# Servo motor with drive, 200 W

**Who it is for**
- Small machine builders who now use stepper motors and lose steps under load.
- An automation brand sells the set online, by parcel, without a technician's visit. Wrong wiring and unexplained alarms cause most returns.

**What it is**
- An AC servo motor and its separate cabinet drive. The host sends pulses and the shaft turns a fixed angle for each.

**Performance**
- 0.637 N m continuous and 1.91 N m peak; 3,000 rpm rated, 4,500 rpm top speed.
- Up to 10,000 steps a turn.
- Shaft load 245 N radial, 5 mm from the tip, and 74 N axial either way; 20,000 h of bearing life at rated speed.
- Single-phase mains, 200 to 230 V.
- On an alarm or loss of power the shaft is braked, not left to coast. No holding brake.

**Fit**
- Motor face: 60 mm square, pilot 50 h7 x 3 mm, four M5 screws on a 70 mm circle.
- Shaft 14 h6, 30 mm long, with a 5 mm key.
- Motor at most 115 mm long behind its mounting face, lead exits included.
- Drive at most 40 mm wide, 165 mm high and 125 mm deep, fixings and sockets included. Drives stand 10 mm apart; panel screws are driven from the front.
- The set weighs at most 1.7 kg.

**Use and environment**
- Motor: 40 °C room, IP55 except where the shaft comes out. Drive: 45 °C cabinet air.
- Set up on the drive itself, without a computer; alarms readable from the front.
- No plug fits the wrong socket.
- The drive takes a 150 N push of a hand on its side.
- IEC 60034-1 and IEC 61800-5-1.

**Volume and maker**
- 30,000 sets a year.
- The maker is a motor and drive firm with machining, press work, winding and electronics assembly. Its regular suppliers cover castings, forgings, sections, sheet metal, mouldings, rubber, springs, bearings and cable.

## Design

## What the ratings ask for

- Power: 0.637 N m x 314 rad/s = 200 W.
- Bearings: I place them 61.5 mm apart, with the radial load 32.5 mm in front of the first. The front one carries 245 x 94 / 61.5 = 374 N, the rear one 130 N.
- Heat: the motor must shed its losses through a 60 mm square body in a 40 °C room, the drive in 45 °C air.
- Room: the motor's length and the drive's width are the tight limits.

## Main choices

| Choice | Taken | Alternative | Why the alternative loses |
|---|---|---|---|
| Winding | One coil on each of 12 teeth; heads reach 5.7 mm past the stack | Coils spanning three slots | Their heads cross. Allowing 15 mm at each end adds about 19 mm: 121 mm against 115 |
| Drive cooling | Finned casting with a 30 mm fan | Same fins without fan | 10 W over 0.02 m² at 5 W/m²K is a 100 K rise; the 4 mm of width left adds only about a fifth to the fins |
| Boards | Two, parallel to the side walls | Boards facing the front | About 136 cm² is needed; a 40 mm drive holds some 50 cm² a board, so three boards and two links |
| Front bearing | Clamped by a screwed plate | Snap ring in the bore | 74 N inward beats the 40 N preload, so the shaft would shift by the ring's play |

## Making the torque in a 60 mm square

The rotor carries ten arc magnets on a 29 mm core, under an aramid band of 34 mm outside diameter. The stator bore is 35 mm, so the air gap is 0.5 mm. The stack is 30 mm long and 55.1 mm across.

Each coil has 168 turns of 0.236 mm wire. Each phase has two parallel branches of two coils. I estimate 0.68 N m/A, so 1.1 A gives 0.75 N m before losses.

Phase resistance is 5.9 ohm cold. Hot, the copper loses about 3 x 1.1² x 8.1 = 29.4 W, and I allow 9 W for the iron. At 1.4 K/W to the room the frame reaches 40 + 38.4 x 1.4 = 94 °C. Another 0.65 K/W from copper to iron puts the winding at 113 °C, inside class B's 130 °C. Both thermal resistances are estimates to be tested. The 1.4 K/W counts on a metal plate screwed to the flange, whose size the manual must give: the body's own 0.026 m² at 10 W/m²K makes 3.8 K/W. A frame this hot burns a hand: it needs a hot-surface mark, not modelled yet, and the manual must ask for a guard that lets air through.

Film liners run 2.5 mm beyond the stack at both ends, inside end insulators 2.5 mm thick. A wedge laps each liner's lips. A ring-shaped board joins the 24 coil ends.

No key or screw drives the stack. The frame grips it by 0.05 to 0.15 mm, cold. At 180 °C the frame's 55 mm bore grows by about 0.21 mm, so it slides on. At 94 °C it still outgrows the stack by about 0.046 mm, leaving the loosest pair almost no grip: a pin or closer fit must be worked out.

## Carrying the shaft load

The front bearing is a 6202, the rear one a 6000 that floats against a wave washer. With 74 N and the preload both pulling forward, the front bearing's equivalent load is 0.56 x 374 + 2 x 114 = 437 N. Taking its rating as 7.65 kN, that is about 30,000 h at 3,000 rpm.

The C45 shaft is stressed most at the 14.5 mm relief behind the front bearing: 7.4 N m there gives 25 MPa. Tripled for the notch, that is 75 MPa; C45 stands some 250 in rotating bending.

The retainer is a C-shaped plate. Its 20 mm gap passes the shaft's 19 mm collar, so it goes in from the side once the flange is over the bearing. Its three screw heads lie in a groove in the pilot, 0.2 mm below the pilot's face.

## Knowing the angle

A 6 mm magnet in a brass hub on the shaft's end faces an angle sensor on the encoder board. The magnet's face is 3 mm from the board. There is no disc or mask to align; the price is that accuracy within a turn has to be proved on built motors.

## A drive 36 mm wide

The heat sink is also the chassis. The control board lies 11 mm from the left side and the power board 30.6 mm, with its parts facing the sink. The control board is cut away at the bus capacitors, which are 20 mm tall and need its space.

The inverter module (8 W) and bridge (2 W) sit on a milled seat. The fan blows up five channels 17.9 mm deep. At an assumed 25 W/m²K the sink rises 20 K.

A lug above the case and a slotted foot below it put the two M4 panel screws 135 mm apart, 17 mm from the drive's left edge and in line with a straight driver.

Switch-on energy is ½ x 300 µF x 325² = 16 J, into a resistor rated 50 J. Peak motor current is 3.3 A, or 4.7 A at the crest. The trip acts at 7.9 A and the module is rated 10 A. A relay shorts the windings when power or servo-on is lost.

Two rotary switches set resolution and filter. Five light guides bring the alarm lamps to the front.

## Materials and processes at 30,000 a year

| Pieces | Material | Process | What it asks of the shape |
|---|---|---|---|
| Front flange, rear bracket | A380 | Die-cast, turned, drilled | Draft; 0.5 mm stock on turned faces |
| Frame | 6063-T6 | Extruded, sawn, bored | One section, tie-screw holes included |
| Heat sink | A380 | Die-cast, milled, tapped | Tapered fins and bosses |
| Laminations | M400-50A | Progressive die | Flat 0.5 mm rings |
| Rotor core | Sintered steel | Pressed, bore reamed | Constant section |
| Shaft; sensor hub | C45; brass | Turned; shaft seats ground | Reliefs at ground shoulders |
| Bearing retainer | DC01, 3 mm | Stamped, tapped | Flat outline |
| End insulators, encoder cover | PBT-GF30 | Moulded | Flat or open side on the parting |
| Case | PC-ABS V0 | Moulded | Open left side; slides for windows and vents |
| Light guides | PC | Moulded | Mirror faces at 45° |
| Liners; insulating sheet; gasket | PET; PC; NBR | Die-cut | Flat blanks |
| Circuit boards | FR4 | Etched, soldered | In the power board, holes for a driver to the device screws |

Bearings, magnets, wire, screws, fan, connectors and electronic parts are bought.

## Leads and plugs

Two 5.5 mm leads leave the motor's rear through moulded-on grommets, one for power and earth, one for the encoder. Inside, the cores lie in service loops, and a cast fence keeps the power cores off the sensor hub. The supply and motor headers differ in the place of one of their two key ribs. The fan's lead crosses the mains side in a reinforced sleeve.

## Assembly and service

1. Stack, insulate, wind and connect the stator, then shrink the frame on.
2. Press core and bearings on the shaft, add flange and retainer, put sealant on the flange's spigot and guide the rotor into the stator.
3. Add the rear bracket, also with sealant on its spigot, and four M3 x 70 tie screws, then hub, encoder board, leads and cover.
4. On the heat sink mount fan, control board, spacers and power board. Push the case on from the front; two catches and one screw hold it.

Removing the case exposes the power board. Its capacitors could still hold 325 V then, so four 56 kohm resistors in series bleed them, at 0.12 W each. Even from 400 V, and with 20% more capacitance, they are down to 60 V after 224 kohm x 360 µF x ln(400 / 60) = 153 s. A wait of 5 minutes is still to be printed on the case. Four screws open the encoder cover.

## Check against the brief

- **Torque 0.637 and 1.91 N m, 3,000 rpm:** to be tested; the estimates support them.
- **4,500 rpm:** to be tested. It needs 185 V between phases, and 200 V mains gives 200 V at most. On 200 V, rated torque is expected only up to about 3,900 rpm.
- **10,000 steps:** to be tested.
- **Shaft loads, 20,000 h:** met on load, about 30,000 h; grease life in a hot frame is to be tested.
- **200 to 230 V mains:** to be tested.
- **Braking without power:** provided by the relay; stopping time to be tested. That an alarm drops it too is still to be shown.
- **Motor face and shaft:** sizes met (60 square, pilot 50 x 3, holes on 70, shaft 14 x 30, key 5 mm); h6 and h7 must still go into the tolerances. The 14 mm diameter runs back to the mounting face; a step inside the pilot would cost 2 of the 30 mm. The 0.9 mm left before the circlip's groove carries 74 N at about 2 MPa of shear.
- **Motor length:** met, 95.5 mm, or 102.5 with grommets, of 115.
- **Drive size:** met, 36 x 147 x 110.8 mm with lug, foot and sockets, of 40 x 165 x 125.
- **Panel screws from the front:** met; their heads clear the case by 3 mm.
- **Mass:** met, about 1.4 kg of 1.7.
- **40 and 45 °C:** to be tested, with neighbours 10 mm from the drive's open air channels. 
- **IP55:** missed at the leads' plugs, which must become sealed types; the rest is to be tested. Cover and lead exits are sealed. The frame's two spigot joints are plain metal, which alone would let water in, so both are put together with sealant. The earth path through them is still to be measured. The shaft has no lip seal.
- **Setup and alarms at the front:** two switches and five alarm lamps are there; their legend isn't in the model yet.
- **No wrong plug:** met at the drive, by keys and different sockets. Met on the motor's leads: the power plug has 6 ways at 4.2 mm pitch, the encoder plug 12 at 3 mm. Their noses measure 12 x 7.8 and 17.4 x 5.4 mm, so neither enters the other's mate. Each has one row of ways with rounded corners as its key: turned over, the power plug could put a phase on the motor's frame.
- **150 N push:** from the left at mid-height, met on paper: about 60 MPa at the side wall's root and 100 MPa at the foot, against some 160 MPa proof stress. The wall figure spreads the load over its full height. For a push lower down, the foot's share must be worked out: above 80% of the pull it bends. Each panel screw pulls 150 x 99 / 16.5 / 2 = 450 N. From the right the drive tips on its left edge, 17 mm from the screws, and each pulls 150 x 99 / 17 / 2 = 437 N, which the foot bears as well. Only 6 mm from that edge, each would pull 1,240 N, and the foot would bend. The case misses from the right: as a flat plate its 1.8 mm side would sag 0.0116 x 150 x 105² / 1,300 = 15 mm before it stretches taut, and the power board's leads are 1 mm behind it. It needs ribs or rests, then a test.
- **IEC standards:** missed at the fuses; the rest is to be tested. There is no electronic earth-fault trip, and the small fuses break only about 100 A, so the installer's branch breaker must back them up. Both must become 1,500 A types, or they can burst. At 5 x 20 mm these need far more room than the small ones' 8.5 x 4 mm, so the power board's layout has to be worked out again, with the distances from mains to earth and to the encoder socket.

## Open points

- The 1,500 A fuses and their board layout are not in the model that follows.
- They hold up its release, as do the stack's hot grip, the case's side and the leads' unsealed plugs.

design.py (build123d, millimetres) builds the pieces and their assembly, and ends with product, the parts list, where each made piece names the folder of its shop programs. Its other words: bodies: what moves as one, the first standing still; joins: how the copies of a body hold; joints: a tree, each at 0 in the pose drawn; holds_by: the pair that keeps a setting, or hand, or load; cables: drawn only; order: each copy with the way it comes from, and how far; show: about six seconds of the product at work; stands: false if it is held, hung or bolted down; mounted: what a wall, door or bench holds; in_place: wound, tied or threaded where it sits; carries: the load of its use; yearly: how many are made in a year; spec: the ratings, loads, sizes and flows of such a product; drives: what moves each axis; tools: tool points with their payload; tolerances: datums, sizes and fits that matter, by piece. Part 1 of 3:

FILE: design.py
"""200 W AC servo set: a 60 mm flange motor and its book-style pulse-input drive."""

import math

from build123d import *


# ---------------------------------------------------------------- motor
# Its pieces lie along z: 0 is the mounting face, +z the rear, +y up.
SQUARE, SQUARE_R, FLANGE_T = 60, 3, 6  # IEC 60072 style flange: pilot 50 h7 x 3, four holes 5.5 on PCD 70
PILOT_D, PILOT_H, MOUNT_PCD, MOUNT_D = 50, 3, 70, 5.5
FLAT, RELIEF_R, FLAT_R = 20, 4.75, 1  # half width of the frame's flats; its corners clear M5 heads
FRAME_Z0, FRAME_Z1, BRACKET_Z1, COVER_STEP_Z, MOTOR_L = 10, 70, 77, 84, 95.5
GROOVE_R0, GROOVE_R1, GROOVE_Z, NOSE_Z, NOSE_BORE = 18.5, 23.5, -0.3, -2.5, 19
RETAINER_PCD, RETAINER_ANGLES, RETAINER_SCREW_L = 42, (90, 210, 330), 16
SHAFT_D, SHAFT_OUT, CENTRE_D, CENTRE_DRILL, CENTRE_DEPTH = 14, 30, 3.4, 1.6, 4
KEY_W, KEY_L, KEYWAY_W, KEYWAY_DEPTH, KEYWAY_L, KEY_ANGLE = 5, 20, 4.98, 3, 22.5, 150  # DIN 6885, keyway P9
STOCK, LEAD_IN, OUTER_DRAFT, INNER_DRAFT, MOULD_DRAFT = 0.5, 0.5, 1.5, 3, 1
CLEAR = {2.5: 2.9, 3: 3.4}  # ISO 273 clearance holes
PITCH = {2.5: 0.45, 3: 0.5, 4: 0.7}
LOCK_BORE, LOCK_T = {3: 3.2, 4: 4.3}, {3: 0.4, 4: 0.5}  # DIN 6797 toothed washers

FRONT_BEARING, FRONT_BEARING_Z = (15, 21.4, 22, 35, 11), 2  # 6202: bore, inner ring, outer ring, outside, width
REAR_BEARING, REAR_BEARING_Z = (10, 15.1, 15.7, 26, 8), 65  # 6000
HUB_Z = FRONT_BEARING_Z + FRONT_BEARING[4]
SHOULDER_D, RETAINER_D, RETAINER_T, NIP = 30, 51, 3, 0.2
RETAINER_GAP, RETAINER_TAB, REGISTER_PLAY, RIM_Z = 20, (5, 26.7), 0.2, 15  # the gap passes the shaft's collar; the tab's width and reach
HUB_FACE_Z = HUB_Z - NIP  # the retainer bears on the bearing's outer ring, not on the hub
POCKET_R0, POCKET_R1, POCKET_Z, BOSS_D = 20.5, 25, 2.5, 6
EAR_CORE_AT, EAR_CORE_D = (11.4, 26.8), 2.8
FRONT_SPIGOT_D, SPIGOT_L, SPIGOT_PLAY = 54, 3, 0.04
TIE_AT, TIE_L, TIE_SINK_D, TIE_SINK, TIE_TAP, TIE_DRILL = (16, 26), 70, 5.8, 3.1, 7, 8.6
CLIP_GROOVE_D, CLIP_D, CLIP_T, GROOVE_W, UNDERCUT = 14.3, 18.6, 1, 1.1, 0.25  # DIN 471
COLLAR_D, CORE_BORE, NECK_D, STUB_D, STUB_Z1 = 19, 16, 13, 8, 80.5
CORE_PRESS, BEARING_PRESS, SHRINK, BLANK_BAND = 0.03, 0.01, 0.1, 0.08  # the cold frame grips the stack by 0.05 to 0.15
WAVE_D0, WAVE_H, WAVE_T, REAR_BORE = 21, 1.5, 0.3, 17
SEAT_Z = REAR_BEARING_Z + REAR_BEARING[4] + WAVE_H
REAR_HUB_R, REAR_RIM_R, REAR_WEB_Z = 15.8, 25, 74
STACK_Z, SHEETS, SHEET_T, STATOR_D, STATOR_BORE = 24.5, 60, 0.5, 55, 35
STACK_L = SHEETS * SHEET_T
TEETH, TOOTH_W, SHOE_R, SLOT_FLOOR, SLOT_MOUTH, SLOT_R = 12, 4.6, 18.6, 24.2, 2, 0.6
PEG_R, PEG_D, PEG_PLAY, PEG_L, PEGS = 25.6, 1.5, 0.15, 1.5, 3
# From wire to iron the way along any joint is 2.5 or more: the liners run on through both end insulators, and a wedge laps their lips.
LINER_T, LINER_MOUTH, WEDGE_EDGE = 0.25, 1, 2.9
END_T, END_PLAY, END_BORE, CHEEK_W, CHEEK_H, RING_R0, RING_R1, RING_H = 2.5, 0.05, 35.2, 7.2, 6.7, 24.6, 26.8, 4.9
LINER_L = STACK_L + 2 * END_T
COIL_RS, COIL_GAP, WIRE_D, COIL_OHMS = (SHOE_R + 2 * LINER_T, 23.25, 23.8), 0.5, 0.236, 5.9  # neighbours leave a lane for the winder's needle
PIN_R, PIN_D, KNURL_D, PIN_Z, PIN_L, PIN_ANGLE = 25.65, 1, 1.08, 2, 7, 7.5
POLES, CORE_D, MAGNET_D, MAGNET_ARC, RIB_W, RIB_H, BAND_D = 10, 29, 33.6, 29, 1.6, 0.8, 34
BOARD_T, LEAD_PLAY = 1.6, 0.3
STAR_R0, STAR_R1, SLEEVE_H = 16.8, 27, 11  # the sleeve parts the terminal pins from the frame
STAR_Z = STACK_Z + STACK_L + CHEEK_H
STATOR_HEADER_R, STATOR_HEADER_ANGLE, STATOR_HEADER, STATOR_WAYS, STATOR_PLUG_H = 19.4, -45, (4.4, 10, 9.9), (-3, 0, 3), 7.7
STATOR_PIN_D, STATOR_PIN_H, CRIMP_D, NOSE_L = 0.7, 8.5, 1.6, 6.5
WINDOW_RS, WINDOW_W, WINDOW_R = (16.7, 23.9), 11.6, 1.5  # the stator plug's way through the rear bracket
EARTH_AT, TAG_T, TAG_L, TAG_ANGLE = (3.5, -20.3), 0.6, 6, 125
FENCE_RS, FENCE_Z = (8.7, 10.8), 83.5  # keeps the power cores off the sensor's hub
CORE_WIRE_D, LOOP_RS, LOOP_ANGLE, SIGNAL_LOOP_R = 1.4, (12.3, 21.7), 212, 11.5  # service loops: the cover can be held 50 off
POST_R, POST_ANGLES, POST_D, ENCODER_Z, POST_TAP = 16.5, (0, 90, 180), 5, 86, 5.5
SENSOR_HUB_D, SENSOR_HUB_Z1, SET_SCREW_Z, SET_SCREW_ANGLE, SENSOR_MAGNET, VENT_D = 14, 83, 78.7, 45, (6, 1.5), 4  # the angle sensor wants 30 to 70 mT
ENCODER_R, ENCODER_NOTCH = 22, (0, -8)
GASKET_T, GASKET_FITTED, GASKET_INSET, GASKET_BORE = 1, 0.8, 0.1, 53
CAP_D, CAP_R, COVER_WALL, COVER_TUBE_D = 52, 2.5, 1.7, 6.4
POWER_EXIT, SIGNAL_EXIT, EXIT_D, LEAD_D, CORE_SPREAD = (8, -15.5), (-8, -3), 8.5, 5.5, 1.3
GROMMET_IN, GROMMET_FLANGE, GROMMET_SQUEEZE = COVER_WALL + 1.5, 11.2, 0.35
LEAD_CONNECTOR_AT, LEAD_CONNECTOR, SIGNAL_WIRE_D = (-8, -16), (8.5, 4.5, 4.6), 0.9
COVER_Z = BRACKET_Z1 + GASKET_FITTED
MOTOR_AT, MOTOR_TURN = (-51, 2), -10

# ---------------------------------------------------------------- drive
# Case and heat sink lie as they stand: x from the left side, y from the front, z from the case's bottom.
WIDTH, DEPTH, HEIGHT = 36, 105, 120
CASE_WALL, CASE_DRAFT, CASE_R, CASE_Y1 = 1.6, 0.5, 1, 104.5
SIDE_X = 34.2  # inside of the right wall
SWITCH_X, SWITCH_ZS, KNOB_D, KNOB_YS = 17, (103.25, 95.75), 5.2, (0.8, 5.4)
IO_X, IO_Z, IO_FLANGE, IO_HOLES = 18.3, 71.5, (29.5, 9.2), 23.6  # half-pitch ribbon (MDR) socket, 14 ways
LINK_Z, LINK_SHELL = 41, (17.6, 10)  # encoder socket, 10 ways
HEADER_Z, HEADER_L, HEADER_W, HEADER_XS, HEADER_OUT, HEADER_FLOOR, HEADER_PITCH = 17.25, 27, 8.5, (15.5, 24), 5, 4.5, 5.08
HEADER_KEYS = ((-HEADER_PITCH, 0), (0, HEADER_PITCH))  # supply and motor header are coded: neither takes the other's plug
LAMP_XS, LAMP_H, LAMP_ZS, LAMP_R, LAMP_PLAY = (2.3, 4.9), 9, (97, 47), 2, 0.35
ALARM_XS, ALARM_T, ALARM_ZS = (30.1, 32.9), 2.8, (95, 98, 101, 104, 107)
TAB_X1, TAB_ZS, TAB_R, TAB_YS, EARTH_X, EARTH_ZS = 9.4, (5.7, 32), 3, (-0.5, 5), 4.8, (11.5, 26.5)
WINDOWS = {  # in the front wall: x from, to; z from, to
    "switches": ((13.3, 20.7), (92, 107)),
    "alarm lamps": ((29.7, 33.3), (93.1, 108.9)),
    "I/O socket": ((12.9, 23.7), (56, 87)),
    "panel slit": ((23, 34), (80, 81.5)),
    "encoder socket": ((11.5, 32), (35.2, 46.8)),
    "power headers": ((15, 33), (3.3, 31.2)),
    "notch in the lower edge": ((1.5, 4), (0, 3)),
}
PANEL_XS, PANEL_ZS, PANEL_GROOVE, PANEL_DEPTH = (23.7, 34), (52, 80), 1, 0.7
VENT_XS, VENT_Y0, VENT_W, VENT_PITCH, VENTS = ((8.5, 19), (20.5, 31)), 20, 2, 4, 19
PRY_X1, PRY_YS, CATCH_XS, CATCH_YS, CATCH_H = 3, (48, 55.5), (2, 6), (58, 64.5), 0.9
LUG_X1, LUG_ZS, LUG_R, LUG_GAP_Y = 24, (134, 133.4), 2, 97
FOOT_X1, FOOT_H = 24, 13  # the rear plate's slotted foot stands below the case, open to a straight driver from the front
PANEL_SCREW_X, PANEL_SCREW_ZS, PANEL_SCREW_D = 17, (127, -8), 4.5  # two M4, 135 apart, far from both edges that the drive can tip on
SINK_ZS, WALL_X, WALL_Y0, BACK_Y, BACK_X1, BACK_DRAFT = (1.8, 118.2), 2, 2.2, 100.5, 33.5, 1
FIN_Y0, FIN_Z0, FIN_YS, FIN_T, FIN_DRAFT, STEP_T = 63.5, 20.5, (72.8, 80, 87.2, 94.4), 1.4, 2.2, 3
PAD_Y0, PAD_T = 28, 0.8
BASE_XS, SEAT_X, SEAT_YS, SEAT_ZS = (17.9, 21.4), 22.2, (68.5, 91.5), (22, 89.5)
FAN, FAN_T, FAN_HOLES, FAN_AT, LEDGE_Y1, LEDGE_T = 30, 10, 24, (15.3, 82.2, 15), 73.5, 4.5
FAN_SLEEVE_D, FAN_LEAD_X, LEAD_CLIP_ZS, LEAD_CLIP = 2.8, 17, (44, 84), (8, 10, 0.8)
CASE_SCREW_AT, CASE_PAD, CASE_BOSS = (10, 14), (4, 2.15), (13.5, 7, 7.5)
CONTROL_X, SPACER_L, SINK_BOSS_D, SINK_TAP = 11, 18, 6.5, 7.5
CONTROL_TOP = CONTROL_X + BOARD_T
POWER_X = CONTROL_TOP + SPACER_L  # the power board's parts face the heat sink
# Supports, as y and z
CONTROL_SCREWS, SHARED_SPACER = ((18.5, 51), (56.5, 58), (56.5, 105)), (25, 112.5)
LOW_SPACERS, POWER_POSTS = ((29, 7.5), (35, 38.5)), ((95, 25), (95, 112))
# The control board's x is the drive's y, and its y the drive's z
BOARD_FRONT = 2.4
CONTROL_OUTLINE = [(BOARD_FRONT, 33, 1), (18, 33, 1), (18, 46, 2), (61, 46, 1), (61, 117, 1), (BOARD_FRONT, 117, 1)]
LAMP_YS, LAMP_PEGS, ALARM_YS, GUIDE_PEG_D, LED_ROOM = (10.5, 13.5), 6.8, (13.7, 16.5, 19.5), 1.5, 1.2
STACK_AT, STACK_SOCKET_H, FAN_SOCKET_AT, FAN_SOCKET = (42, 113.5), 4.5, (56.5, 113), (7.9, 4.5, 8)
# The power board's x is the drive's z, and its y the drive's y
POWER_OUTLINE = [(3, 6.5, 1), (31, 6.5, 2), (37.5, 13, 2), (90, 13, 1), (90, 20, 2), (117, 20, 1), (117, 99.5, 1), (20.2, 99.5, 1), (20.2, 65.5, 2), (3, 65.5, 1)]
MODULE_AT, MODULE, MODULE_ROW, ACCESS_D = (66, 80), (44.4, 22, 5.4), 12.6, 6.5  # SDIP-25L
MODULE_HOLES, MODULE_HOLE_Y = 39.3, 0.85  # its screw slots lie off the middle, toward the signal pins
BRIDGE_AT, BRIDGE, BRIDGE_PINS = (30, 80), (15.2, 6.3), 10.5  # KBPC1
CAPACITOR_ATS, CAPACITOR = ((13, 49.5), (31.5, 49.5), (22.25, 33.4)), (18, 20)  # the cans keep 3.5 from earthed metal, and their vents 7.8
START_RELAY_AT, BRAKE_RELAY_AT, TRANSFORMER_AT = (49, 43), (66, 39), (100, 46)
FUSE_ATS, VARISTOR_AT, RESISTOR_AT, RESISTOR, RESISTOR_PITCH = ((37, 27.6), (47, 27.6)), (43, 51.7), (50.65, 59.5), (5.7, 16.5), 20.3
SHEET_YS, SHEET_ZS, INSULATION_T = (64.5, 100), (FIN_Z0 + 1, 116.5), 0.5
DEVICE_SCREWS = [(MODULE_AT[1] + MODULE_HOLE_Y, MODULE_AT[0] + side * MODULE_HOLES / 2) for side in (-1, 1)] + [BRIDGE_AT[::-1]]
FAN_SCREWS = [(FAN_AT[0] + side * FAN_HOLES / 2, FAN_AT[1] - FAN_HOLES / 2) for side in (-1, 1)]

# Leads of the larger parts, seen from the part's side: number, x, y, diameter; S1 and S2 anchor and earth a socket's shell
HEADER_WAYS = [(k - 1.5) * HEADER_PITCH for k in range(4)]
LEADS = {
    "Inverter module": [(k + 1, x - 20.85, MODULE_ROW, 0.7) for k, x in enumerate((0, 2.35, 5.95, 8.3, 10.65, 14.25, 16.6, 20.2, 22.55, 24.9, 28.5, 30.85, 34.45, 36.8, 39.15, 41.5))]
    + [(k + 17, x, -MODULE_ROW, 1.1) for k, x in enumerate((20.6, 15.9, 11.2, 6.5, 0, -6.5, -11.2, -15.9, -20.6))],
    "Rectifier bridge": [(k + 1, x * BRIDGE_PINS / 2, y * BRIDGE_PINS / 2, 0.8) for k, (x, y) in enumerate(((1, -1), (1, 1), (-1, 1), (-1, -1)))],
    "Bus capacitor": [(1, 0, -3.75, 0.8), (2, 0, 3.75, 0.8)],
    "Start relay": [("A1", -2.35, -9.25, 0.7), ("A2", 2.35, -9.25, 0.7), (13, 2.35, 2.25, 0.8), (14, 2.35, 9.25, 0.8)],
    "Brake relay": [(n, side * 3.75, y, 0.9) for side, names in ((1, ("A1", 12, 11, 14)), (-1, ("A2", 22, 21, 24))) for n, y in zip(names, (-12.2, 2.8, 7.8, 12.8))],
    "Transformer": [(1, -7, 6, 0.6), (2, -7, 1.7, 0.6), (3, -7, -3, 0.6), (4, -7, -6, 0.6), (5, 7, -3, 0.6), (6, 7, 3, 0.6)],
    "Fuse": [(1, -2.54, 0, 0.6), (2, 2.54, 0, 0.6)],
    "Varistor": [(1, 0, -2.5, 0.6), (2, 0, 2.5, 0.6)],
    "Inrush resistor": [(1, -RESISTOR_PITCH / 2, 0, 0.8), (2, RESISTOR_PITCH / 2, 0, 0.8)],
    "Supply header": [(4 - k, x, 21, 1.1) for k, x in enumerate(HEADER_WAYS)],
    "Motor header": [(4 - k, x, 10, 1.1) for k, x in enumerate(HEADER_WAYS)],
    "Stacking socket": [(2 * k + row + 1, 2 * row - 1, 2 * k - 9, 0.5) for k in range(10) for row in (0, 1)],
    "Stacking header": [(2 * k + row + 1, 2 * k - 9, 2 * row - 1, 0.5) for k in range(10) for row in (0, 1)],
    "IO insert": [(k + 1, 5 + 1.9 * (k % 2 + 2 * (k // 7)), 1.27 * (3 - k % 7), 0.4) for k in range(14)] + [("S1", 5.5, -8.5, 1), ("S2", 5.5, 8.5, 1)],
    "Encoder insert": [(k + 1, 5 + 2 * (k // 2), 2.5 * (k % 2) - 3, 0.5) for k in range(10)] + [("S1", 4.6, 3.3, 0.9), ("S2", 12.8, -4.9, 0.9)],
    "Switch body": [("C", 4, 0, 0.5), (1, 6.54, 2.54, 0.5), (2, 9.08, 2.54, 0.5), (4, 9.08, -2.54, 0.5), (8, 6.54, -2.54, 0.5)],
    "Fan connector": [(k + 1, 2 * k - 2, 0, 0.5) for k in range(3)],
    "Lead connector": [(k + 1, 1.5 * (k // 2 - 2), 2 * (k % 2) - 1, 0.35) for k in range(10)],
}
# What the stacking connector carries between the drive's boards
STACK_SIGNALS = ["START", "BRAKE", "UL", "UH", "VL", "VH", "WL", "WH", "+5V", "+5V", "GND", "GND", "IV_P", "IV_N", "IU_P", "IU_N", "BUS_P", "BUS_N", "HEAT", "FAULT"]
POWER_PARTS = [("Inverter module", MODULE_AT), ("Rectifier bridge", BRIDGE_AT), *[("Bus capacitor", at) for at in CAPACITOR_ATS],
               ("Start relay", START_RELAY_AT), ("Brake relay", BRAKE_RELAY_AT), ("Transformer", TRANSFORMER_AT), *[("Fuse", at) for at in FUSE_ATS],
               ("Varistor", VARISTOR_AT), ("Inrush resistor", RESISTOR_AT), ("Supply header", (HEADER_Z, 0)), ("Motor header", (HEADER_Z, 0)),
               ("Stacking socket", STACK_AT[::-1])]
CONTROL_PARTS = [("IO insert", (0, IO_Z)), ("Encoder insert", (0, LINK_Z)), *[("Switch body", (0, z)) for z in SWITCH_ZS],
                 ("Stacking header", STACK_AT), ("Fan connector", FAN_SOCKET_AT)]
POWER_HOLES = [(z, y) for y, z in (*LOW_SPACERS, SHARED_SPACER, *POWER_POSTS)]
CONTROL_HOLES = [*CONTROL_SCREWS, SHARED_SPACER]
GUIDE_HOLES = [(sum(LAMP_YS) / 2, z + side * LAMP_PEGS / 2) for z in LAMP_ZS for side in (-1, 1)] + [(sum(ALARM_YS[1:]) / 2, z) for z in ALARM_ZS]
BOARD_HOLE = {2.5: 2.7, 3: 3.2}

FOOT = (Align.CENTER, Align.CENTER, Align.MIN)
CUT = Mode.SUBTRACT


# ---------------------------------------------------------------- sketches and plain features
def tan(angle):
    return math.tan(math.radians(angle))


def spun(point, angle):
    """A point, or a corner with its radius, turned about the origin."""
    c, s = math.cos(math.radians(angle)), math.sin(math.radians(angle))
    return (point[0] * c - point[1] * s, point[0] * s + point[1] * c, *point[2:])


def polar(radius, angle):
    return spun((radius, 0), angle)


def fourfold(point):
    return [spun(point, 90 * k) for k in range(4)]


def outline(corners, plane=Plane.XY):
    """A sketch through corners (x, y) or (x, y, radius)."""
    area = sum(a[0] * b[1] - b[0] * a[1] for a, b in zip(corners, corners[1:] + corners[:1]))
    with BuildSketch(plane) as sketch:
        Polygon(*[corner[:2] for corner in (corners if area > 0 else corners[::-1])], align=None)
        for x, y, *radius in corners:
            if radius:
                fillet(sketch.vertices().sort_by_distance((x, y, 0))[0], radius[0])
    return sketch.sketch


def rectangle(us, vs, plane=Plane.XY, radius=None):
    corners = [(us[0], vs[0]), (us[1], vs[0]), (us[1], vs[1]), (us[0], vs[1])]
    return outline([(*corner, radius) for corner in corners] if radius else corners, plane)


def circles(centres, diameter, plane=Plane.XY):
    with BuildSketch(plane) as sketch:
        with Locations(*centres):
            Circle(diameter / 2)
    return sketch.sketch


def half_section(corners):
    """A sketch of (radius, z) corners, to be revolved about z."""
    return outline(corners, Plane.XZ)


def about(size, middle=0):
    return (middle - size / 2, middle + size / 2)


def grown(span, by):
    return (span[0] - by, span[1] + by)


def at_x(x):
    return Plane.YZ.offset(x)


def at_y(y):
    """A plane with x to the right and z up; it faces the front."""
    return Plane.XZ.offset(-y)


def at_z(z):
    return Plane.XY.offset(z)


def block(xs, ys, zs, mode=Mode.ADD):
    extrude(rectangle(xs, ys, at_z(zs[0])), zs[1] - zs[0], mode=mode)


def rods(centres, diameter, zs, mode=Mode.ADD):
    extrude(circles(centres, diameter, at_z(zs[0])), zs[1] - zs[0], mode=mode)


def tube(bore, outside, zs):
    revolve(half_section([(bore / 2, zs[0]), (outside / 2, zs[0]), (outside / 2, zs[1]), (bore / 2, zs[1])]), Axis.Z)


def tapped(planes, size, depth, drilled):
    """Blind tapped holes that enter against each plane's normal, with the tap drill's point."""
    core = (size - PITCH[size]) / 2
    for plane in planes:
        corners = [(0, 0), (size / 2, 0), (size / 2, -depth), (core, -depth), (core, -drilled), (0, -drilled - core / tan(70))]
        revolve(outline(corners, Plane(plane.origin, plane.x_dir, -plane.y_dir)), Axis(plane.origin, plane.z_dir), mode=CUT)


def leads(name, top=0):
    """A part's leads, down through its board."""
    for diameter in {lead[3] for lead in LEADS[name]}:
        rods([(x, y) for _, x, y, d in LEADS[name] if d == diameter], diameter, (-BOARD_T - 1, top))


def lead_holes(parts):
    holes = [((at[0] + x, at[1] + y), d + LEAD_PLAY) for name, at in parts for _, x, y, d in LEADS[name]]
    for diameter in {d for _, d in holes}:
        rods([at for at, d in holes if d == diameter], diameter, (0, BOARD_T), CUT)


# ---------------------------------------------------------------- motor housing
TIE_HOLES = fourfold(TIE_AT)
COVER_HOLES = fourfold((-TIE_AT[0], TIE_AT[1]))
MOUNT_HOLES = fourfold(polar(MOUNT_PCD / 2, 45))
RETAINER_HOLES = [polar(RETAINER_PCD / 2, angle) for angle in RETAINER_ANGLES]
POSTS = [polar(POST_R, angle) for angle in POST_ANGLES]


def frame_corners(inset=0):
    """The square with relieved corners that frame, brackets and cover share."""
    side, flat, tip = SQUARE / 2 - inset, FLAT - inset, FLAT_R + inset
    return [spun(corner, 90 * k) for k in range(4) for corner in ((side, flat, tip), (flat, flat, RELIEF_R + inset), (flat, side, tip))]


def front_flange_casting():
    face, hub, bore = -STOCK, HUB_Z + STOCK, FRONT_BEARING[3] / 2 - STOCK
    with BuildPart() as part:
        extrude(rectangle(about(SQUARE), about(SQUARE), at_z(FLANGE_T), SQUARE_R), face - FLANGE_T, taper=OUTER_DRAFT)
        extrude(outline(frame_corners(), at_z(FLANGE_T)), FRAME_Z0 + STOCK - FLANGE_T, taper=OUTER_DRAFT)
        extrude(circles([(0, 0)], PILOT_D + 2 * STOCK, at_z(face)), -PILOT_H, taper=INNER_DRAFT)
        extrude(circles([(0, 0)], FRONT_SPIGOT_D + 2 * STOCK, at_z(FRAME_Z0 + STOCK)), RIM_Z - FRAME_Z0, taper=INNER_DRAFT)
        extrude(circles([(0, 0)], 2 * POCKET_R1, at_z(hub)), RIM_Z - HUB_Z, taper=-INNER_DRAFT, mode=CUT)
        # the pilot's rim, its groove and the nose round the shaft
        front, lean = face - PILOT_H, tan(2 * INNER_DRAFT)
        revolve(half_section([(0, front), (GROOVE_R1 + lean * (GROOVE_Z - front), front), (GROOVE_R1, GROOVE_Z), (GROOVE_R0, GROOVE_Z),
                              (GROOVE_R0 - lean * (GROOVE_Z - NOSE_Z), NOSE_Z), (0, NOSE_Z)]), Axis.Z, mode=CUT)
        # cored shaft hole, room for the circlip and bearing seat
        revolve(half_section([(0, NOSE_Z), (NOSE_BORE / 2 - STOCK - lean * -NOSE_Z, NOSE_Z), (NOSE_BORE / 2 - STOCK, 0), (SHOULDER_D / 2 - lean * (FRONT_BEARING_Z + STOCK), 0),
                              (SHOULDER_D / 2, FRONT_BEARING_Z + STOCK), (bore - 0.3, FRONT_BEARING_Z + STOCK), (bore + 0.25, hub), (0, hub)]), Axis.Z, mode=CUT)
        # pockets between the retainer's three bosses
        lean = tan(INNER_DRAFT) * (hub - POCKET_Z)
        with BuildPart(mode=CUT):
            revolve(half_section([(POCKET_R0, hub), (POCKET_R0 + lean, POCKET_Z, 1), (POCKET_R1 - lean, POCKET_Z, 1), (POCKET_R1, hub)]), Axis.Z)
            for angle in RETAINER_ANGLES:
                web = [spun((r, t), angle) for r, t in ((POCKET_R0 - 2, -BOSS_D / 2), (POCKET_R1 + 2, -BOSS_D / 2), (POCKET_R1 + 2, BOSS_D / 2), (POCKET_R0 - 2, BOSS_D / 2))]
                extrude(outline(web, at_z(hub)), POCKET_Z - hub, taper=-INNER_DRAFT, mode=CUT)
        # cored holes in the eight ears, four of them for the tie screws
        for centres, diameter in ((fourfold(EAR_CORE_AT), EAR_CORE_D), (COVER_HOLES, 1.5 * EAR_CORE_D), (TIE_HOLES, 2.4)):
            extrude(circles(centres, diameter, at_z(FRAME_Z0 + STOCK)), POCKET_Z - FRAME_Z0, taper=INNER_DRAFT, mode=CUT)
    return part.part


def make_front_flange():
    seat, spigot, pilot, out = FRONT_BEARING[3] / 2, (FRONT_SPIGOT_D - SPIGOT_PLAY) / 2, PILOT_D / 2, SQUARE
    with BuildPart() as part:
        add(front_flange_casting())
        # mounting face and pilot
        revolve(half_section([(0, -PILOT_H - 1), (0, -PILOT_H), (pilot - 0.3, -PILOT_H), (pilot, 0.3 - PILOT_H), (pilot, 0), (out, 0), (out, -PILOT_H - 1)]), Axis.Z, mode=CUT)
        # bearing seat, the retainer's register with its notch, spigot and frame seat
        register = (RETAINER_D + REGISTER_PLAY) / 2
        revolve(half_section([(0, NOSE_Z), (NOSE_BORE / 2, NOSE_Z), (NOSE_BORE / 2, FRONT_BEARING_Z), (seat, FRONT_BEARING_Z), (seat, HUB_FACE_Z - LEAD_IN), (seat + LEAD_IN, HUB_FACE_Z),
                              (register, HUB_FACE_Z), (register, RIM_Z - 0.3), (register + 0.3, RIM_Z),
                              (spigot - LEAD_IN, RIM_Z), (spigot, RIM_Z - LEAD_IN), (spigot, FRAME_Z0), (out, FRAME_Z0), (out, RIM_Z + 1), (0, RIM_Z + 1)]), Axis.Z, mode=CUT)
        block(about(RETAINER_TAB[0] + REGISTER_PLAY), (0, out), (HUB_FACE_Z, RIM_Z), CUT)
        rods(MOUNT_HOLES, MOUNT_D, (0, FLANGE_T), CUT)
        rods(RETAINER_HOLES, CLEAR[2.5], (GROOVE_Z, HUB_Z), CUT)
        tapped([Plane((*at, FRAME_Z0)) for at in TIE_HOLES], 3, TIE_TAP, TIE_DRILL)
    return part.part


def make_frame():
    front, rear = FRONT_SPIGOT_D / 2, STATOR_D / 2
    with BuildPart() as part:
        extrude(outline(frame_corners(), at_z(FRAME_Z0)), FRAME_Z1 - FRAME_Z0)
        # the stator is shrunk in against the step
        revolve(half_section([(0, FRAME_Z0), (front + LEAD_IN, FRAME_Z0), (front, FRAME_Z0 + LEAD_IN), (front, STACK_Z), (rear, STACK_Z),
                              (rear, FRAME_Z1 - LEAD_IN), (rear + LEAD_IN, FRAME_Z1), (0, FRAME_Z1)]), Axis.Z, mode=CUT)
        rods(TIE_HOLES, CLEAR[3], (FRAME_Z0, FRAME_Z1), CUT)
    return part.part


def rear_bracket_casting():
    face, hub, bore = FRAME_Z1 - STOCK, REAR_BEARING_Z - STOCK, REAR_BEARING[3] / 2 - STOCK
    rim, lean = face - SPIGOT_L, tan(INNER_DRAFT)
    with BuildPart() as part:
        extrude(outline(frame_corners(), at_z(face)), BRACKET_Z1 - face, taper=OUTER_DRAFT)
        extrude(circles([(0, 0)], STATOR_D + 2 * STOCK, at_z(face)), -SPIGOT_L, taper=INNER_DRAFT)
        # pocket, bearing hub and the earth screw's boss
        revolve(half_section([(0, rim), (REAR_RIM_R, rim), (REAR_RIM_R - 1.5 * lean * (REAR_WEB_Z - rim), REAR_WEB_Z, 1), (0, REAR_WEB_Z)]), Axis.Z, mode=CUT)
        extrude(circles([(0, 0)], 2 * (REAR_HUB_R + STOCK), at_z(REAR_WEB_Z)), hub - REAR_WEB_Z, taper=INNER_DRAFT)
        extrude(rectangle(about(BOSS_D, EARTH_AT[0]), (-REAR_RIM_R - 1, 1 - REAR_HUB_R), at_z(REAR_WEB_Z)), FRAME_Z1 + 1 - REAR_WEB_Z, taper=2 * INNER_DRAFT)
        revolve(half_section([(0, hub), (bore + 0.25, hub), (bore - 0.3, SEAT_Z - STOCK), (REAR_BORE / 2 + 0.3, SEAT_Z - STOCK), (REAR_BORE / 2, BRACKET_Z1), (0, BRACKET_Z1)]), Axis.Z, mode=CUT)
        # window of the stator plug, fence and posts of the encoder board
        window = rectangle(WINDOW_RS, about(WINDOW_W), at_z(BRACKET_Z1).rotated((0, 0, STATOR_HEADER_ANGLE)), WINDOW_R)
        extrude(window, rim - BRACKET_Z1, taper=-OUTER_DRAFT, mode=CUT)
        with BuildSketch(at_z(BRACKET_Z1)):
            SlotArc(CenterArc((0, 0), sum(FENCE_RS) / 2, 180, 180), FENCE_RS[1] - FENCE_RS[0])
        extrude(amount=FENCE_Z - BRACKET_Z1, taper=INNER_DRAFT)
        extrude(circles(POSTS, POST_D + 1, at_z(BRACKET_Z1)), ENCODER_Z - BRACKET_Z1, taper=INNER_DRAFT)
    return part.part


def make_rear_bracket():
    seat, spigot, rim, out = REAR_BEARING[3] / 2, (STATOR_D - SPIGOT_PLAY) / 2, FRAME_Z1 - SPIGOT_L, SQUARE
    with BuildPart() as part:
        add(rear_bracket_casting())
        # spigot, frame seat and bearing seat
        revolve(half_section([(0, SEAT_Z), (seat, SEAT_Z), (seat, REAR_BEARING_Z + LEAD_IN), (seat + LEAD_IN, REAR_BEARING_Z), (REAR_HUB_R + 1, REAR_BEARING_Z), (REAR_HUB_R + 1, rim),
                              (spigot - LEAD_IN, rim), (spigot, rim + LEAD_IN), (spigot, FRAME_Z1), (out, FRAME_Z1), (out, REAR_BEARING_Z - 1), (0, REAR_BEARING_Z - 1)]), Axis.Z, mode=CUT)
        # tie screws, cover screws, earth screw and board screws
        rods(TIE_HOLES, CLEAR[3], (FRAME_Z1, BRACKET_Z1), CUT)
        rods(TIE_HOLES, TIE_SINK_D, (BRACKET_Z1 - TIE_SINK, BRACKET_Z1), CUT)
        rods([*COVER_HOLES, EARTH_AT], 3, (FRAME_Z1, BRACKET_Z1), CUT)
        tapped([Plane((*at, ENCODER_Z)) for at in POSTS], 2.5, POST_TAP, POST_TAP + 1.5)
    return part.part


def retainer_outline():
    with BuildSketch() as sketch:
        Circle(RETAINER_D / 2)
        Rectangle(*RETAINER_TAB, align=(Align.CENTER, Align.MIN))
        Circle(SHOULDER_D / 2, mode=CUT)
        Rectangle(RETAINER_GAP, RETAINER_D, align=(Align.CENTER, Align.MAX), mode=CUT)
        fillet(sketch.vertices().filter_by(lambda corner: corner.Y < -1), RETAINER_T / 2)
    return sketch.sketch


def make_bearing_retainer():
    """It goes in from the side, over the shaft's collar; the flange's register centres it, and its tab clocks the three threads."""
    with BuildPart() as part:
        extrude(retainer_outline(), RETAINER_T)
        rods(RETAINER_HOLES, 2.5, (0, RETAINER_T), CUT)
    return part.part


def make_gasket():
    with BuildPart() as part:
        extrude(outline(frame_corners(GASKET_INSET)), GASKET_T)
        rods([(0, 0)], GASKET_BORE, (0, GASKET_T), CUT)
        rods(COVER_HOLES, CLEAR[3], (0, GASKET_T), CUT)
    return part.part


def encoder_cover_room():
    ceiling = COVER_STEP_Z - COVER_WALL
    with BuildPart() as part:
        loft([outline(frame_corners(COVER_WALL + tan(MOULD_DRAFT) * (z - COVER_Z)), at_z(z)) for z in (COVER_Z, ceiling)], ruled=True)
        extrude(circles(COVER_HOLES, COVER_TUBE_D, at_z(ceiling)), COVER_Z - ceiling, taper=MOULD_DRAFT, mode=CUT)
        top, wall = MOTOR_L - COVER_WALL, CAP_D / 2 - COVER_WALL
        revolve(half_section([(0, ceiling), (wall, ceiling), (wall - tan(MOULD_DRAFT) * (top - ceiling), top, CAP_R - COVER_WALL), (0, top)]), Axis.Z)
        extrude(circles(COVER_HOLES, CLEAR[3] + 0.2, at_z(COVER_Z)), COVER_STEP_Z - COVER_Z, taper=MOULD_DRAFT)
        rods([POWER_EXIT, SIGNAL_EXIT], EXIT_D, (top, MOTOR_L))
    return part.part


def make_encoder_cover():
    with BuildPart() as part:
        extrude(outline(frame_corners(), at_z(COVER_Z)), COVER_STEP_Z - COVER_Z, taper=MOULD_DRAFT)
        # the cap over the encoder
        revolve(half_section([(0, COVER_STEP_Z), (CAP_D / 2, COVER_STEP_Z), (CAP_D / 2 - tan(MOULD_DRAFT) * (MOTOR_L - COVER_STEP_Z), MOTOR_L, CAP_R), (0, MOTOR_L)]), Axis.Z)
        add(encoder_cover_room(), mode=CUT)
        # the cap's wall runs on inside the gasket and seats on the rear bracket, which sets the squeeze
        inner, outer, ceiling = CAP_D / 2 - COVER_WALL, CAP_D / 2, COVER_STEP_Z - COVER_WALL
        lean = tan(MOULD_DRAFT) * (ceiling - BRACKET_Z1)
        revolve(half_section([(inner, ceiling), (outer, ceiling), (outer - lean, BRACKET_Z1), (inner + lean, BRACKET_Z1)]), Axis.Z)
    return part.part


# ---------------------------------------------------------------- rotor
# The shaft's steps from the tip: diameter, z from
SHAFT_STEPS = [(SHAFT_D, -SHAFT_OUT, 0), (FRONT_BEARING[0] + BEARING_PRESS, 0, HUB_Z), (COLLAR_D, HUB_Z, STACK_Z), (CORE_BORE + CORE_PRESS, STACK_Z, STACK_Z + STACK_L + 1),
               (NECK_D, STACK_Z + STACK_L + 1, REAR_BEARING_Z), (REAR_BEARING[0] + BEARING_PRESS, REAR_BEARING_Z, SEAT_Z), (STUB_D - SPIGOT_PLAY / 2, SEAT_Z, STUB_Z1)]
# The circlip's groove and the reliefs at ground shoulders: diameter, z from
SHAFT_GROOVES = [(CLIP_GROOVE_D, FRONT_BEARING_Z - GROOVE_W), (FRONT_BEARING[0] - 2 * UNDERCUT, HUB_Z - GROOVE_W), (CORE_BORE - 2 * UNDERCUT, STACK_Z),
                 (REAR_BEARING[0] - 2 * UNDERCUT, REAR_BEARING_Z), (STUB_D - 2 * UNDERCUT, SEAT_Z)]
KEY_Z1 = KEYWAY_L - SHAFT_OUT


def shaft_profile():
    """Corners (radius, z) from tip to tail; each step has its lead-in on the side away from the collar."""
    corners = []
    for diameter, z0, z1 in SHAFT_STEPS:
        r, lead = diameter / 2, round(diameter) / 2 - LEAD_IN
        corners += [(lead, z0), (r, z0 + LEAD_IN)] if z0 <= HUB_Z else [(r, z0)]
        corners += [(r, z1 - LEAD_IN), (lead, z1)] if z1 >= STACK_Z else [(r, z1)]
    return list(dict.fromkeys(corners))


def key_outline(z0, width):
    """Square toward the shaft's tip, round at the other end; it faces +x."""
    with BuildSketch(at_x(SHAFT_D / 2 - KEYWAY_DEPTH)) as sketch:
        with Locations((0, KEY_Z1 - KEY_W / 2)):
            Circle(width / 2)
            Rectangle(width, KEY_Z1 - KEY_W / 2 - z0, align=(Align.CENTER, Align.MAX))
    return sketch.sketch


def make_shaft():
    with BuildPart() as part:
        revolve(half_section([(0, -SHAFT_OUT), *shaft_profile(), (0, STUB_Z1)]), Axis.Z)
        for diameter, z in SHAFT_GROOVES:
            revolve(rectangle((diameter / 2, COLLAR_D), (z, z + GROOVE_W), Plane.XZ), Axis.Z, mode=CUT)
        for z, way in ((-SHAFT_OUT, 1), (STUB_Z1, -1)):  # DIN 332 centre holes
            pilot = CENTRE_DRILL / 2
            corners = [(0, 0), (CENTRE_D / 2, 0), (pilot, (CENTRE_D / 2 - pilot) / tan(30)), (pilot, CENTRE_DEPTH - pilot / tan(59)), (0, CENTRE_DEPTH)]
            revolve(half_section([(r, z + way * depth) for r, depth in corners]), Axis.Z, mode=CUT)
        extrude(key_outline(-SHAFT_OUT - 1, KEYWAY_W), KEY_W, mode=CUT)
    return part.part


def make_key():
    with BuildPart() as part:
        extrude(key_outline(KEY_Z1 - KEY_L, KEY_W), KEY_W)
    return part.part


def rotor_core_outline():
    with BuildSketch() as sketch:
        Circle(CORE_D / 2)
        with PolarLocations(CORE_D / 2, POLES, 180 / POLES):
            Rectangle(2 * RIB_H, RIB_W)
    return sketch.sketch


def make_rotor_core():  # its ribs space the magnets
    with BuildPart() as part:
        extrude(rotor_core_outline(), STACK_L)
        r = CORE_BORE / 2
        revolve(half_section([(0, 0), (r + LEAD_IN, 0), (r, LEAD_IN), (r, STACK_L), (0, STACK_L)]), Axis.Z, mode=CUT)
    return part.part


def make_magnet():
    with BuildPart() as part:
        revolve(rectangle((CORE_D / 2 + 0.03, MAGNET_D / 2), (0, STACK_L), Plane.XZ.rotated((0, 0, -MAGNET_ARC / 2))), Axis.Z, MAGNET_ARC)
    return part.part


def make_sensor_hub():
    r, bore, pocket, floor = SENSOR_HUB_D / 2, STUB_D / 2, SENSOR_MAGNET[0] / 2 + 0.025, SENSOR_HUB_Z1 - SENSOR_MAGNET[1]
    with BuildPart() as part:
        revolve(half_section([(bore + 0.3, SEAT_Z), (r - LEAD_IN, SEAT_Z), (r, SEAT_Z + LEAD_IN), (r, SENSOR_HUB_Z1), (pocket + 0.3, SENSOR_HUB_Z1), (pocket, SENSOR_HUB_Z1 - 0.3), (pocket, floor),
                              (VENT_D / 2, floor), (VENT_D / 2, STUB_Z1 + 0.2), (bore, STUB_Z1 + 0.2), (bore, SEAT_Z + 0.3)]), Axis.Z)
        extrude(circles([(0, SET_SCREW_Z)], 3, at_x(0)), r, mode=CUT)
    return part.part


# ---------------------------------------------------------------- stator
HALF_SLOT = 180 / TEETH
PEG_HOLES = [polar(PEG_R, 90 + 360 / PEGS * k) for k in range(PEGS)]
PIN_ANGLES = [360 / TEETH * k + side * PIN_ANGLE for k in range(TEETH) for side in (-1, 1)]
STAR_PADS = [spun((STATOR_HEADER_R, y), STATOR_HEADER_ANGLE) for y in STATOR_WAYS]


def slot_side(inset, mouth):
    """One side of the slot that lies along +x: where the shoe ends, the shoe's root, the floor's corner."""
    flank, shoe = TOOTH_W / 2 + inset, SHOE_R + inset
    c, s = polar(1, HALF_SLOT)
    floor = SLOT_FLOOR - inset
    return [((shoe - s * mouth / 2) / c, mouth / 2), (*spun((shoe, -flank), HALF_SLOT), SLOT_R - inset), (floor, (floor * s - flank) / c, SLOT_R - inset)]


def both_sides(side):
    return side + [(x, -y, *radius) for x, y, *radius in side[::-1]]


def slot_corners(k, play=0):
    mouth = SLOT_MOUTH + 2 * play
    corners = both_sides([(STATOR_BORE / 2 - 1, mouth / 2), *slot_side(-play, mouth)])
    return [spun(corner, HALF_SLOT * (2 * k + 1)) for corner in corners]


def make_lamination():
    with BuildPart() as part:
        tube(STATOR_BORE, STATOR_D + SHRINK, (0, SHEET_T))
        for k in range(TEETH):
            extrude(outline(slot_corners(k)), SHEET_T, mode=CUT)
        rods(PEG_HOLES, PEG_D, (0, SHEET_T), CUT)
    return part.part


def make_slot_liner():
    outer = both_sides(slot_side(0, LINER_MOUTH))
    tip = spun((LINER_T, 0), HALF_SLOT)
    inner = both_sides([(outer[0][0] + tip[0], outer[0][1] + tip[1]), *slot_side(LINER_T, LINER_MOUTH)[1:]])
    with BuildPart() as part:
        extrude(outline(outer + inner[::-1]), LINER_L)
    return part.part


def make_slot_wedge():
    """A creased strip that lies on both lips of a liner, under the coils."""
    faces = []
    for r in (SHOE_R + LINER_T, COIL_RS[0]):
        x, y = spun((r, -WEDGE_EDGE), HALF_SLOT)
        faces.append([(x, y), (r / polar(1, HALF_SLOT)[0], 0), (x, -y)])
    with BuildPart() as part:
        extrude(outline(faces[0] + faces[1][::-1]), LINER_L)
    return part.part


def make_end_insulator():
    """Covers the stack's whole end and backs the liners' cuffs, with a cheek inside each coil and a ring that carries the terminal pins."""
    with BuildPart() as part:
        tube(END_BORE, 2 * RING_R1, (0, END_T))
        for k in range(TEETH):
            extrude(outline(slot_corners(k, END_PLAY)), END_T, mode=CUT)
            tooth = at_z(END_T).rotated((0, 0, 2 * HALF_SLOT * k))
            extrude(rectangle((END_BORE / 2, SHOE_R - END_PLAY), about(CHEEK_W), tooth), CHEEK_H - END_T, taper=MOULD_DRAFT / 2)
        lean = tan(MOULD_DRAFT) * (RING_H - END_T)
        revolve(half_section([(RING_R0, END_T), (RING_R1, END_T), (RING_R1 - lean, RING_H), (RING_R0 + lean, RING_H)]), Axis.Z)
        rods(PEG_HOLES, PEG_D - PEG_PLAY, (-PEG_L, 0))
        rods([polar(PIN_R, angle) for angle in PIN_ANGLES], PIN_D, (PIN_Z, RING_H), CUT)
    return part.part


def make_coil():
    """168 turns round one tooth, from the wedges out to the slots' floors; both ends are wrapped round terminal pins."""
    window, ends = about(TOOTH_W + 2 * LINER_T), (-END_T, STACK_L + END_T)
    tail = (STACK_L + RING_H, STACK_L + RING_H + 2 * WIRE_D)
    c, s = polar(1, HALF_SLOT)
    with BuildPart() as part:
        builds = [(r, min(r * s / c - COIL_GAP, (SLOT_FLOOR - LINER_T - r * c) / s) - window[1]) for r in COIL_RS]
        loft([rectangle(grown(window, build), grown(ends, build), at_x(r), build) for r, build in builds], ruled=True)
        block((0, STATOR_D), window, ends, CUT)
        for x, y in (polar(PIN_R, side * PIN_ANGLE) for side in (-1, 1)):
            block((COIL_RS[1] - 1, x), about(2 * WIRE_D, y), tail)
            rods([(x, y)], PIN_D + 3 * WIRE_D, tail)
            rods([(x, y)], PIN_D, tail, CUT)
    return part.part


def make_connection_board():
    with BuildPart() as part:
        tube(2 * STAR_R0, 2 * STAR_R1, (0, BOARD_T))
        rods([polar(PIN_R, angle) for angle in PIN_ANGLES], PIN_D + 0.2, (0, BOARD_T), CUT)
        rods(STAR_PADS, STATOR_PIN_D + LEAD_PLAY, (0, BOARD_T), CUT)
    return part.part


def make_encoder_board():
    with BuildPart() as part:
        rods([(0, 0)], 2 * ENCODER_R, (0, BOARD_T))
        extrude(rectangle((ENCODER_NOTCH[0], SQUARE), (-SQUARE, ENCODER_NOTCH[1]), radius=2), BOARD_T, mode=CUT)
        rods(POSTS, BOARD_HOLE[2.5], (0, BOARD_T), CUT)
        lead_holes([("Lead connector", LEAD_CONNECTOR_AT)])
    return part.part


# ---------------------------------------------------------------- drive housing
def fin_block():
    with BuildPart() as part:
        section = rectangle((FIN_Y0, BACK_Y + 2), (FIN_Z0, SINK_ZS[1]), at_x(WALL_X))
        extrude(section, BASE_XS[1] - WALL_X, taper=OUTER_DRAFT)
        extrude(section, -WALL_X, taper=INNER_DRAFT)
    return part.part


def fin_channels():
    """The air ways between the fins, less the bosses of the power devices' screws."""
    edges = [FIN_Y0 + STEP_T, *[edge for y in FIN_YS for edge in about(FIN_T, y)], BACK_Y]
    with BuildPart() as part:
        for ys in zip(edges[::2], edges[1::2]):
            extrude(rectangle(ys, (FIN_Z0 - 2, HEIGHT), at_x(0)), BASE_XS[0], taper=FIN_DRAFT)
        extrude(circles(DEVICE_SCREWS, BOSS_D, at_x(BASE_XS[0])), -SINK_TAP, taper=INNER_DRAFT, mode=CUT)
    return part.part

def heat_sink_casting():
    back = (BACK_Y, DEPTH + STOCK + 0.35)
    with BuildPart() as part:
        # left wall, with the foot of all that stands on it
        wall = [(WALL_Y0, SINK_ZS[0]), (FIN_Y0 + STEP_T, SINK_ZS[0]), (FIN_Y0 + STEP_T, SINK_ZS[1]), (WALL_Y0, SINK_ZS[1])]
        extrude(outline(wall, at_x(WALL_X)), -WALL_X, taper=INNER_DRAFT)
        # it thickens toward its root
        extrude(rectangle((PAD_Y0, FIN_Y0 + STEP_T - 1), grown(SINK_ZS, -0.5), at_x(WALL_X)), PAD_T, taper=45)
        # earth tab
        tab = rectangle((TAB_YS[0] - STOCK, TAB_YS[1]), TAB_ZS, at_x(WALL_X))
        extrude(tab, -WALL_X, taper=INNER_DRAFT)
        with BuildPart() as tongue:
            extrude(tab, TAB_X1 - WALL_X, taper=OUTER_DRAFT)
            tip = tongue.faces().sort_by(Axis.X)[-1].edges().sort_by(Axis.Z)
            fillet(tip[-1], TAB_R)
            fillet(tongue.faces().sort_by(Axis.X)[-1].edges().sort_by(Axis.Z)[0], TAB_R / 3)
        # rear plate with its lug and foot
        with BuildPart():
            plate = rectangle(back, (-HEIGHT, 2 * HEIGHT), at_x(WALL_X))
            extrude(plate, BACK_X1 - WALL_X, taper=BACK_DRAFT)
            extrude(plate, -WALL_X, taper=INNER_DRAFT)
            drop, near, heel = tan(OUTER_DRAFT) * (BACK_X1 - WALL_X), tan(INNER_DRAFT) * WALL_X, tan(OUTER_DRAFT) * (FOOT_X1 - WALL_X)
            shape = [(0, near - FOOT_H, LUG_R / 2), (WALL_X, -FOOT_H), (FOOT_X1, heel - FOOT_H, LUG_R), (FOOT_X1, SINK_ZS[0] + heel, LUG_R / 2),
                     (BACK_X1, SINK_ZS[0] + drop), (BACK_X1, SINK_ZS[1] - drop),
                     (LUG_X1, SINK_ZS[1] - tan(OUTER_DRAFT) * (LUG_X1 - WALL_X)), (LUG_X1, LUG_ZS[1], LUG_R), (WALL_X, LUG_ZS[0]), (0, LUG_ZS[0] - 1, LUG_R / 2)]
            extrude(outline(shape, at_y(back[1])), back[1] - back[0], mode=Mode.INTERSECT)
        # finned block and the seat of the power devices
        add(fin_block())
        add(fin_channels(), mode=CUT)
        extrude(rectangle(SEAT_YS, SEAT_ZS, at_x(BASE_XS[1]), 4), SEAT_X + STOCK - BASE_XS[1], taper=2 * INNER_DRAFT)
        # wall of the fan bay and the fan's ledge
        extrude(rectangle((FIN_Y0, FIN_Y0 + STEP_T), (SINK_ZS[0], FIN_Z0 + 2), at_x(WALL_X)), BASE_XS[1] - WALL_X, taper=OUTER_DRAFT)
        ledge = rectangle((FIN_Y0 + 1, LEDGE_Y1), (FAN_AT[2] - 1, FAN_AT[2] + LEDGE_T), at_x(WALL_X))
        extrude(ledge, FAN - WALL_X, taper=OUTER_DRAFT)
        extrude(ledge, -WALL_X, taper=INNER_DRAFT)
        # catches of the case, each with a ramp toward the front
        for edge, way in zip(SINK_ZS, (-1, 1)):
            catch = [(CATCH_YS[0], -3), (CATCH_YS[1], -3), (CATCH_YS[1], CATCH_H), (CATCH_YS[0] + 3, CATCH_H), (CATCH_YS[0], 0)]
            extrude(outline([(y, edge + way * h) for y, h in catch], at_x(CATCH_XS[0])), CATCH_XS[1] - CATCH_XS[0], taper=OUTER_DRAFT)
        # bosses of the case's screw and of the boards
        extrude(rectangle(about(CASE_BOSS[1], CASE_SCREW_AT[1]), (SINK_ZS[0], CASE_BOSS[2]), at_x(WALL_X)), CASE_BOSS[0] - WALL_X, taper=OUTER_DRAFT)
        for centres, x0, x1 in ((CONTROL_HOLES, WALL_X, CONTROL_X), (LOW_SPACERS, WALL_X, CONTROL_TOP), (POWER_POSTS, BASE_XS[1], POWER_X)):
            extrude(circles(centres, SINK_BOSS_D, at_x(x0)), x1 + STOCK - x0, taper=FIN_DRAFT)
    return part.part


SINK_TAPS = [(x, y, z) for centres, x in ((CONTROL_HOLES, CONTROL_X), (LOW_SPACERS, CONTROL_TOP), (POWER_POSTS, POWER_X), (DEVICE_SCREWS, SEAT_X)) for y, z in centres]


def make_heat_sink():
    with BuildPart() as part:
        add(heat_sink_casting())
        # mounting face with its hole and slot
        block((-1, WIDTH), (DEPTH, DEPTH + 2), (-HEIGHT, 2 * HEIGHT), CUT)
        extrude(circles([(PANEL_SCREW_X, z) for z in PANEL_SCREW_ZS], PANEL_SCREW_D, at_y(DEPTH)), DEPTH - BACK_Y, mode=CUT)
        block(about(PANEL_SCREW_D, PANEL_SCREW_X), (BACK_Y, DEPTH), (-FOOT_H, PANEL_SCREW_ZS[1]), CUT)
        # face and holes of the earth tab
        block((-1, WIDTH), (TAB_YS[0] - 1, TAB_YS[0]), (0, HEIGHT), CUT)
        extrude(circles([(EARTH_X, z) for z in EARTH_ZS], 4, at_y(TAB_YS[1])), TAB_YS[1] - TAB_YS[0], mode=CUT)
        # seat and bosses, faced and tapped
        block((SEAT_X, SEAT_X + 1), SEAT_YS, SEAT_ZS, CUT)
        for x, y, z in SINK_TAPS:
            extrude(circles([(y, z)], SINK_BOSS_D, at_x(x)), 1, mode=CUT)
        tapped([Plane(at, (0, 1, 0), (1, 0, 0)) for at in SINK_TAPS], 3, SINK_TAP, SINK_TAP + 1.2)
        # seats and holes of the fan and of the case's screw
        block((-1, WIDTH), (FIN_Y0 + STEP_T + 0.2, LEDGE_Y1), (FAN_AT[2] - 2, FAN_AT[2]), CUT)
        rods(FAN_SCREWS, 2.5, (FAN_AT[2], FAN_AT[2] + LEDGE_T), CUT)
        block((CASE_PAD[0] + 0.5, WIDTH), about(CASE_BOSS[1], CASE_SCREW_AT[1]), (0, CASE_PAD[1]), CUT)
        rods([CASE_SCREW_AT], 2.5, (CASE_PAD[1], CASE_BOSS[2]), CUT)
    return part.part


def case_room():
    with BuildPart() as part:
        extrude(rectangle((CASE_WALL, 2 * DEPTH), (CASE_WALL, HEIGHT - CASE_WALL), at_x(0)), SIDE_X, taper=CASE_DRAFT)
        # pad under the case's screw
        extrude(rectangle(about(CASE_BOSS[1], CASE_SCREW_AT[1]), (0, CASE_PAD[1] + 0.2), at_x(SIDE_X)), CASE_PAD[0] + 1 - SIDE_X, taper=CASE_DRAFT, mode=CUT)
    return part.part


def lamp_section(play, z=0):
    (x0, x1), (z0, z1) = grown(LAMP_XS, play), grown(about(LAMP_H, z), play)
    return [(x0, z0, LAMP_R + play), (x1, z0), (x1, z1), (x0, z1, LAMP_R + play)]


def make_case():
    through = CASE_WALL + 0.4
    with BuildPart() as part:
        block((0, WIDTH), (0, CASE_Y1), (0, HEIGHT))
        fillet([edge for edge in part.edges() if edge.center().X > 1 and edge.center().Y < CASE_Y1 - 1], CASE_R)
        add(case_room(), mode=CUT)
        # front: windows, the notch round the earth tab, lamp windows and the outline of the knock-out panel
        for xs, zs in WINDOWS.values():
            block(xs, (0, through), zs, CUT)
        z0, z1 = grown(TAB_ZS, 0.3)
        extrude(outline([(-1, z0), (TAB_X1 + 0.3, z0, 1), (TAB_X1 + 0.3, z1, TAB_R), (-1, z1)], at_y(0)), -through, mode=CUT)
        for z in LAMP_ZS:
            extrude(outline(lamp_section(LAMP_PLAY, z), at_y(0)), -through, mode=CUT)
        with BuildPart(mode=CUT):
            block(PANEL_XS, (0, PANEL_DEPTH), PANEL_ZS)
            block(grown(PANEL_XS, -PANEL_GROOVE), (0, PANEL_DEPTH), (PANEL_ZS[0] + PANEL_GROOVE, PANEL_ZS[1]), CUT)
        # top and bottom: vents, catch window, pry notch and the gap round the rear plate
        for zs in ((0, 2 * through), (HEIGHT - through, HEIGHT)):
            with BuildSketch(at_z(zs[0])):
                for xs in VENT_XS:
                    with Locations(*[(sum(xs) / 2, VENT_Y0 + VENT_PITCH * k) for k in range(VENTS)]):
                        Rectangle(xs[1] - xs[0], VENT_W)
            extrude(amount=zs[1] - zs[0], mode=CUT)
            block(grown(CATCH_XS, 0.15), grown(CATCH_YS, 0.15), zs, CUT)
            block((0, PRY_X1), PRY_YS, zs, CUT)
            block((0, LUG_X1 + 0.5), (LUG_GAP_Y, CASE_Y1), zs, CUT)
        with Locations(Plane((*CASE_SCREW_AT, 0), z_dir=(0, 0, -1))):
            CounterSinkHole(CLEAR[2.5] / 2, 2.8, 2 * through, 90)
    return part.part


def make_lamp_guide():
    """Takes the light of an LED on the control board's back to the front, by a mirror face. It lies as the control board does."""
    (z0, z1), (x0, x1) = [x - CONTROL_X for x in LAMP_XS], LAMP_YS
    with BuildPart() as part:
        extrude(outline([(y, x - CONTROL_X, *r) for x, y, *r in lamp_section(0)], at_x(0)), x1)
        # mirror, leg, room for the LED and two pegs
        extrude(outline([(x1, z0), (x1, z1), (x1 - (z1 - z0), z0)], at_y(LAMP_H)), 2 * LAMP_H, mode=CUT)
        extrude(rectangle(LAMP_YS, about(LAMP_H), at_z(z1)), -z1, taper=MOULD_DRAFT / 2)
        block(LAMP_YS, about(LAMP_H / 2.5), (-LED_ROOM, 0), CUT)
        rods([((x0 + x1) / 2, y) for y in about(LAMP_PEGS)], GUIDE_PEG_D - PEG_PLAY, (0, BOARD_T))
    return part.part
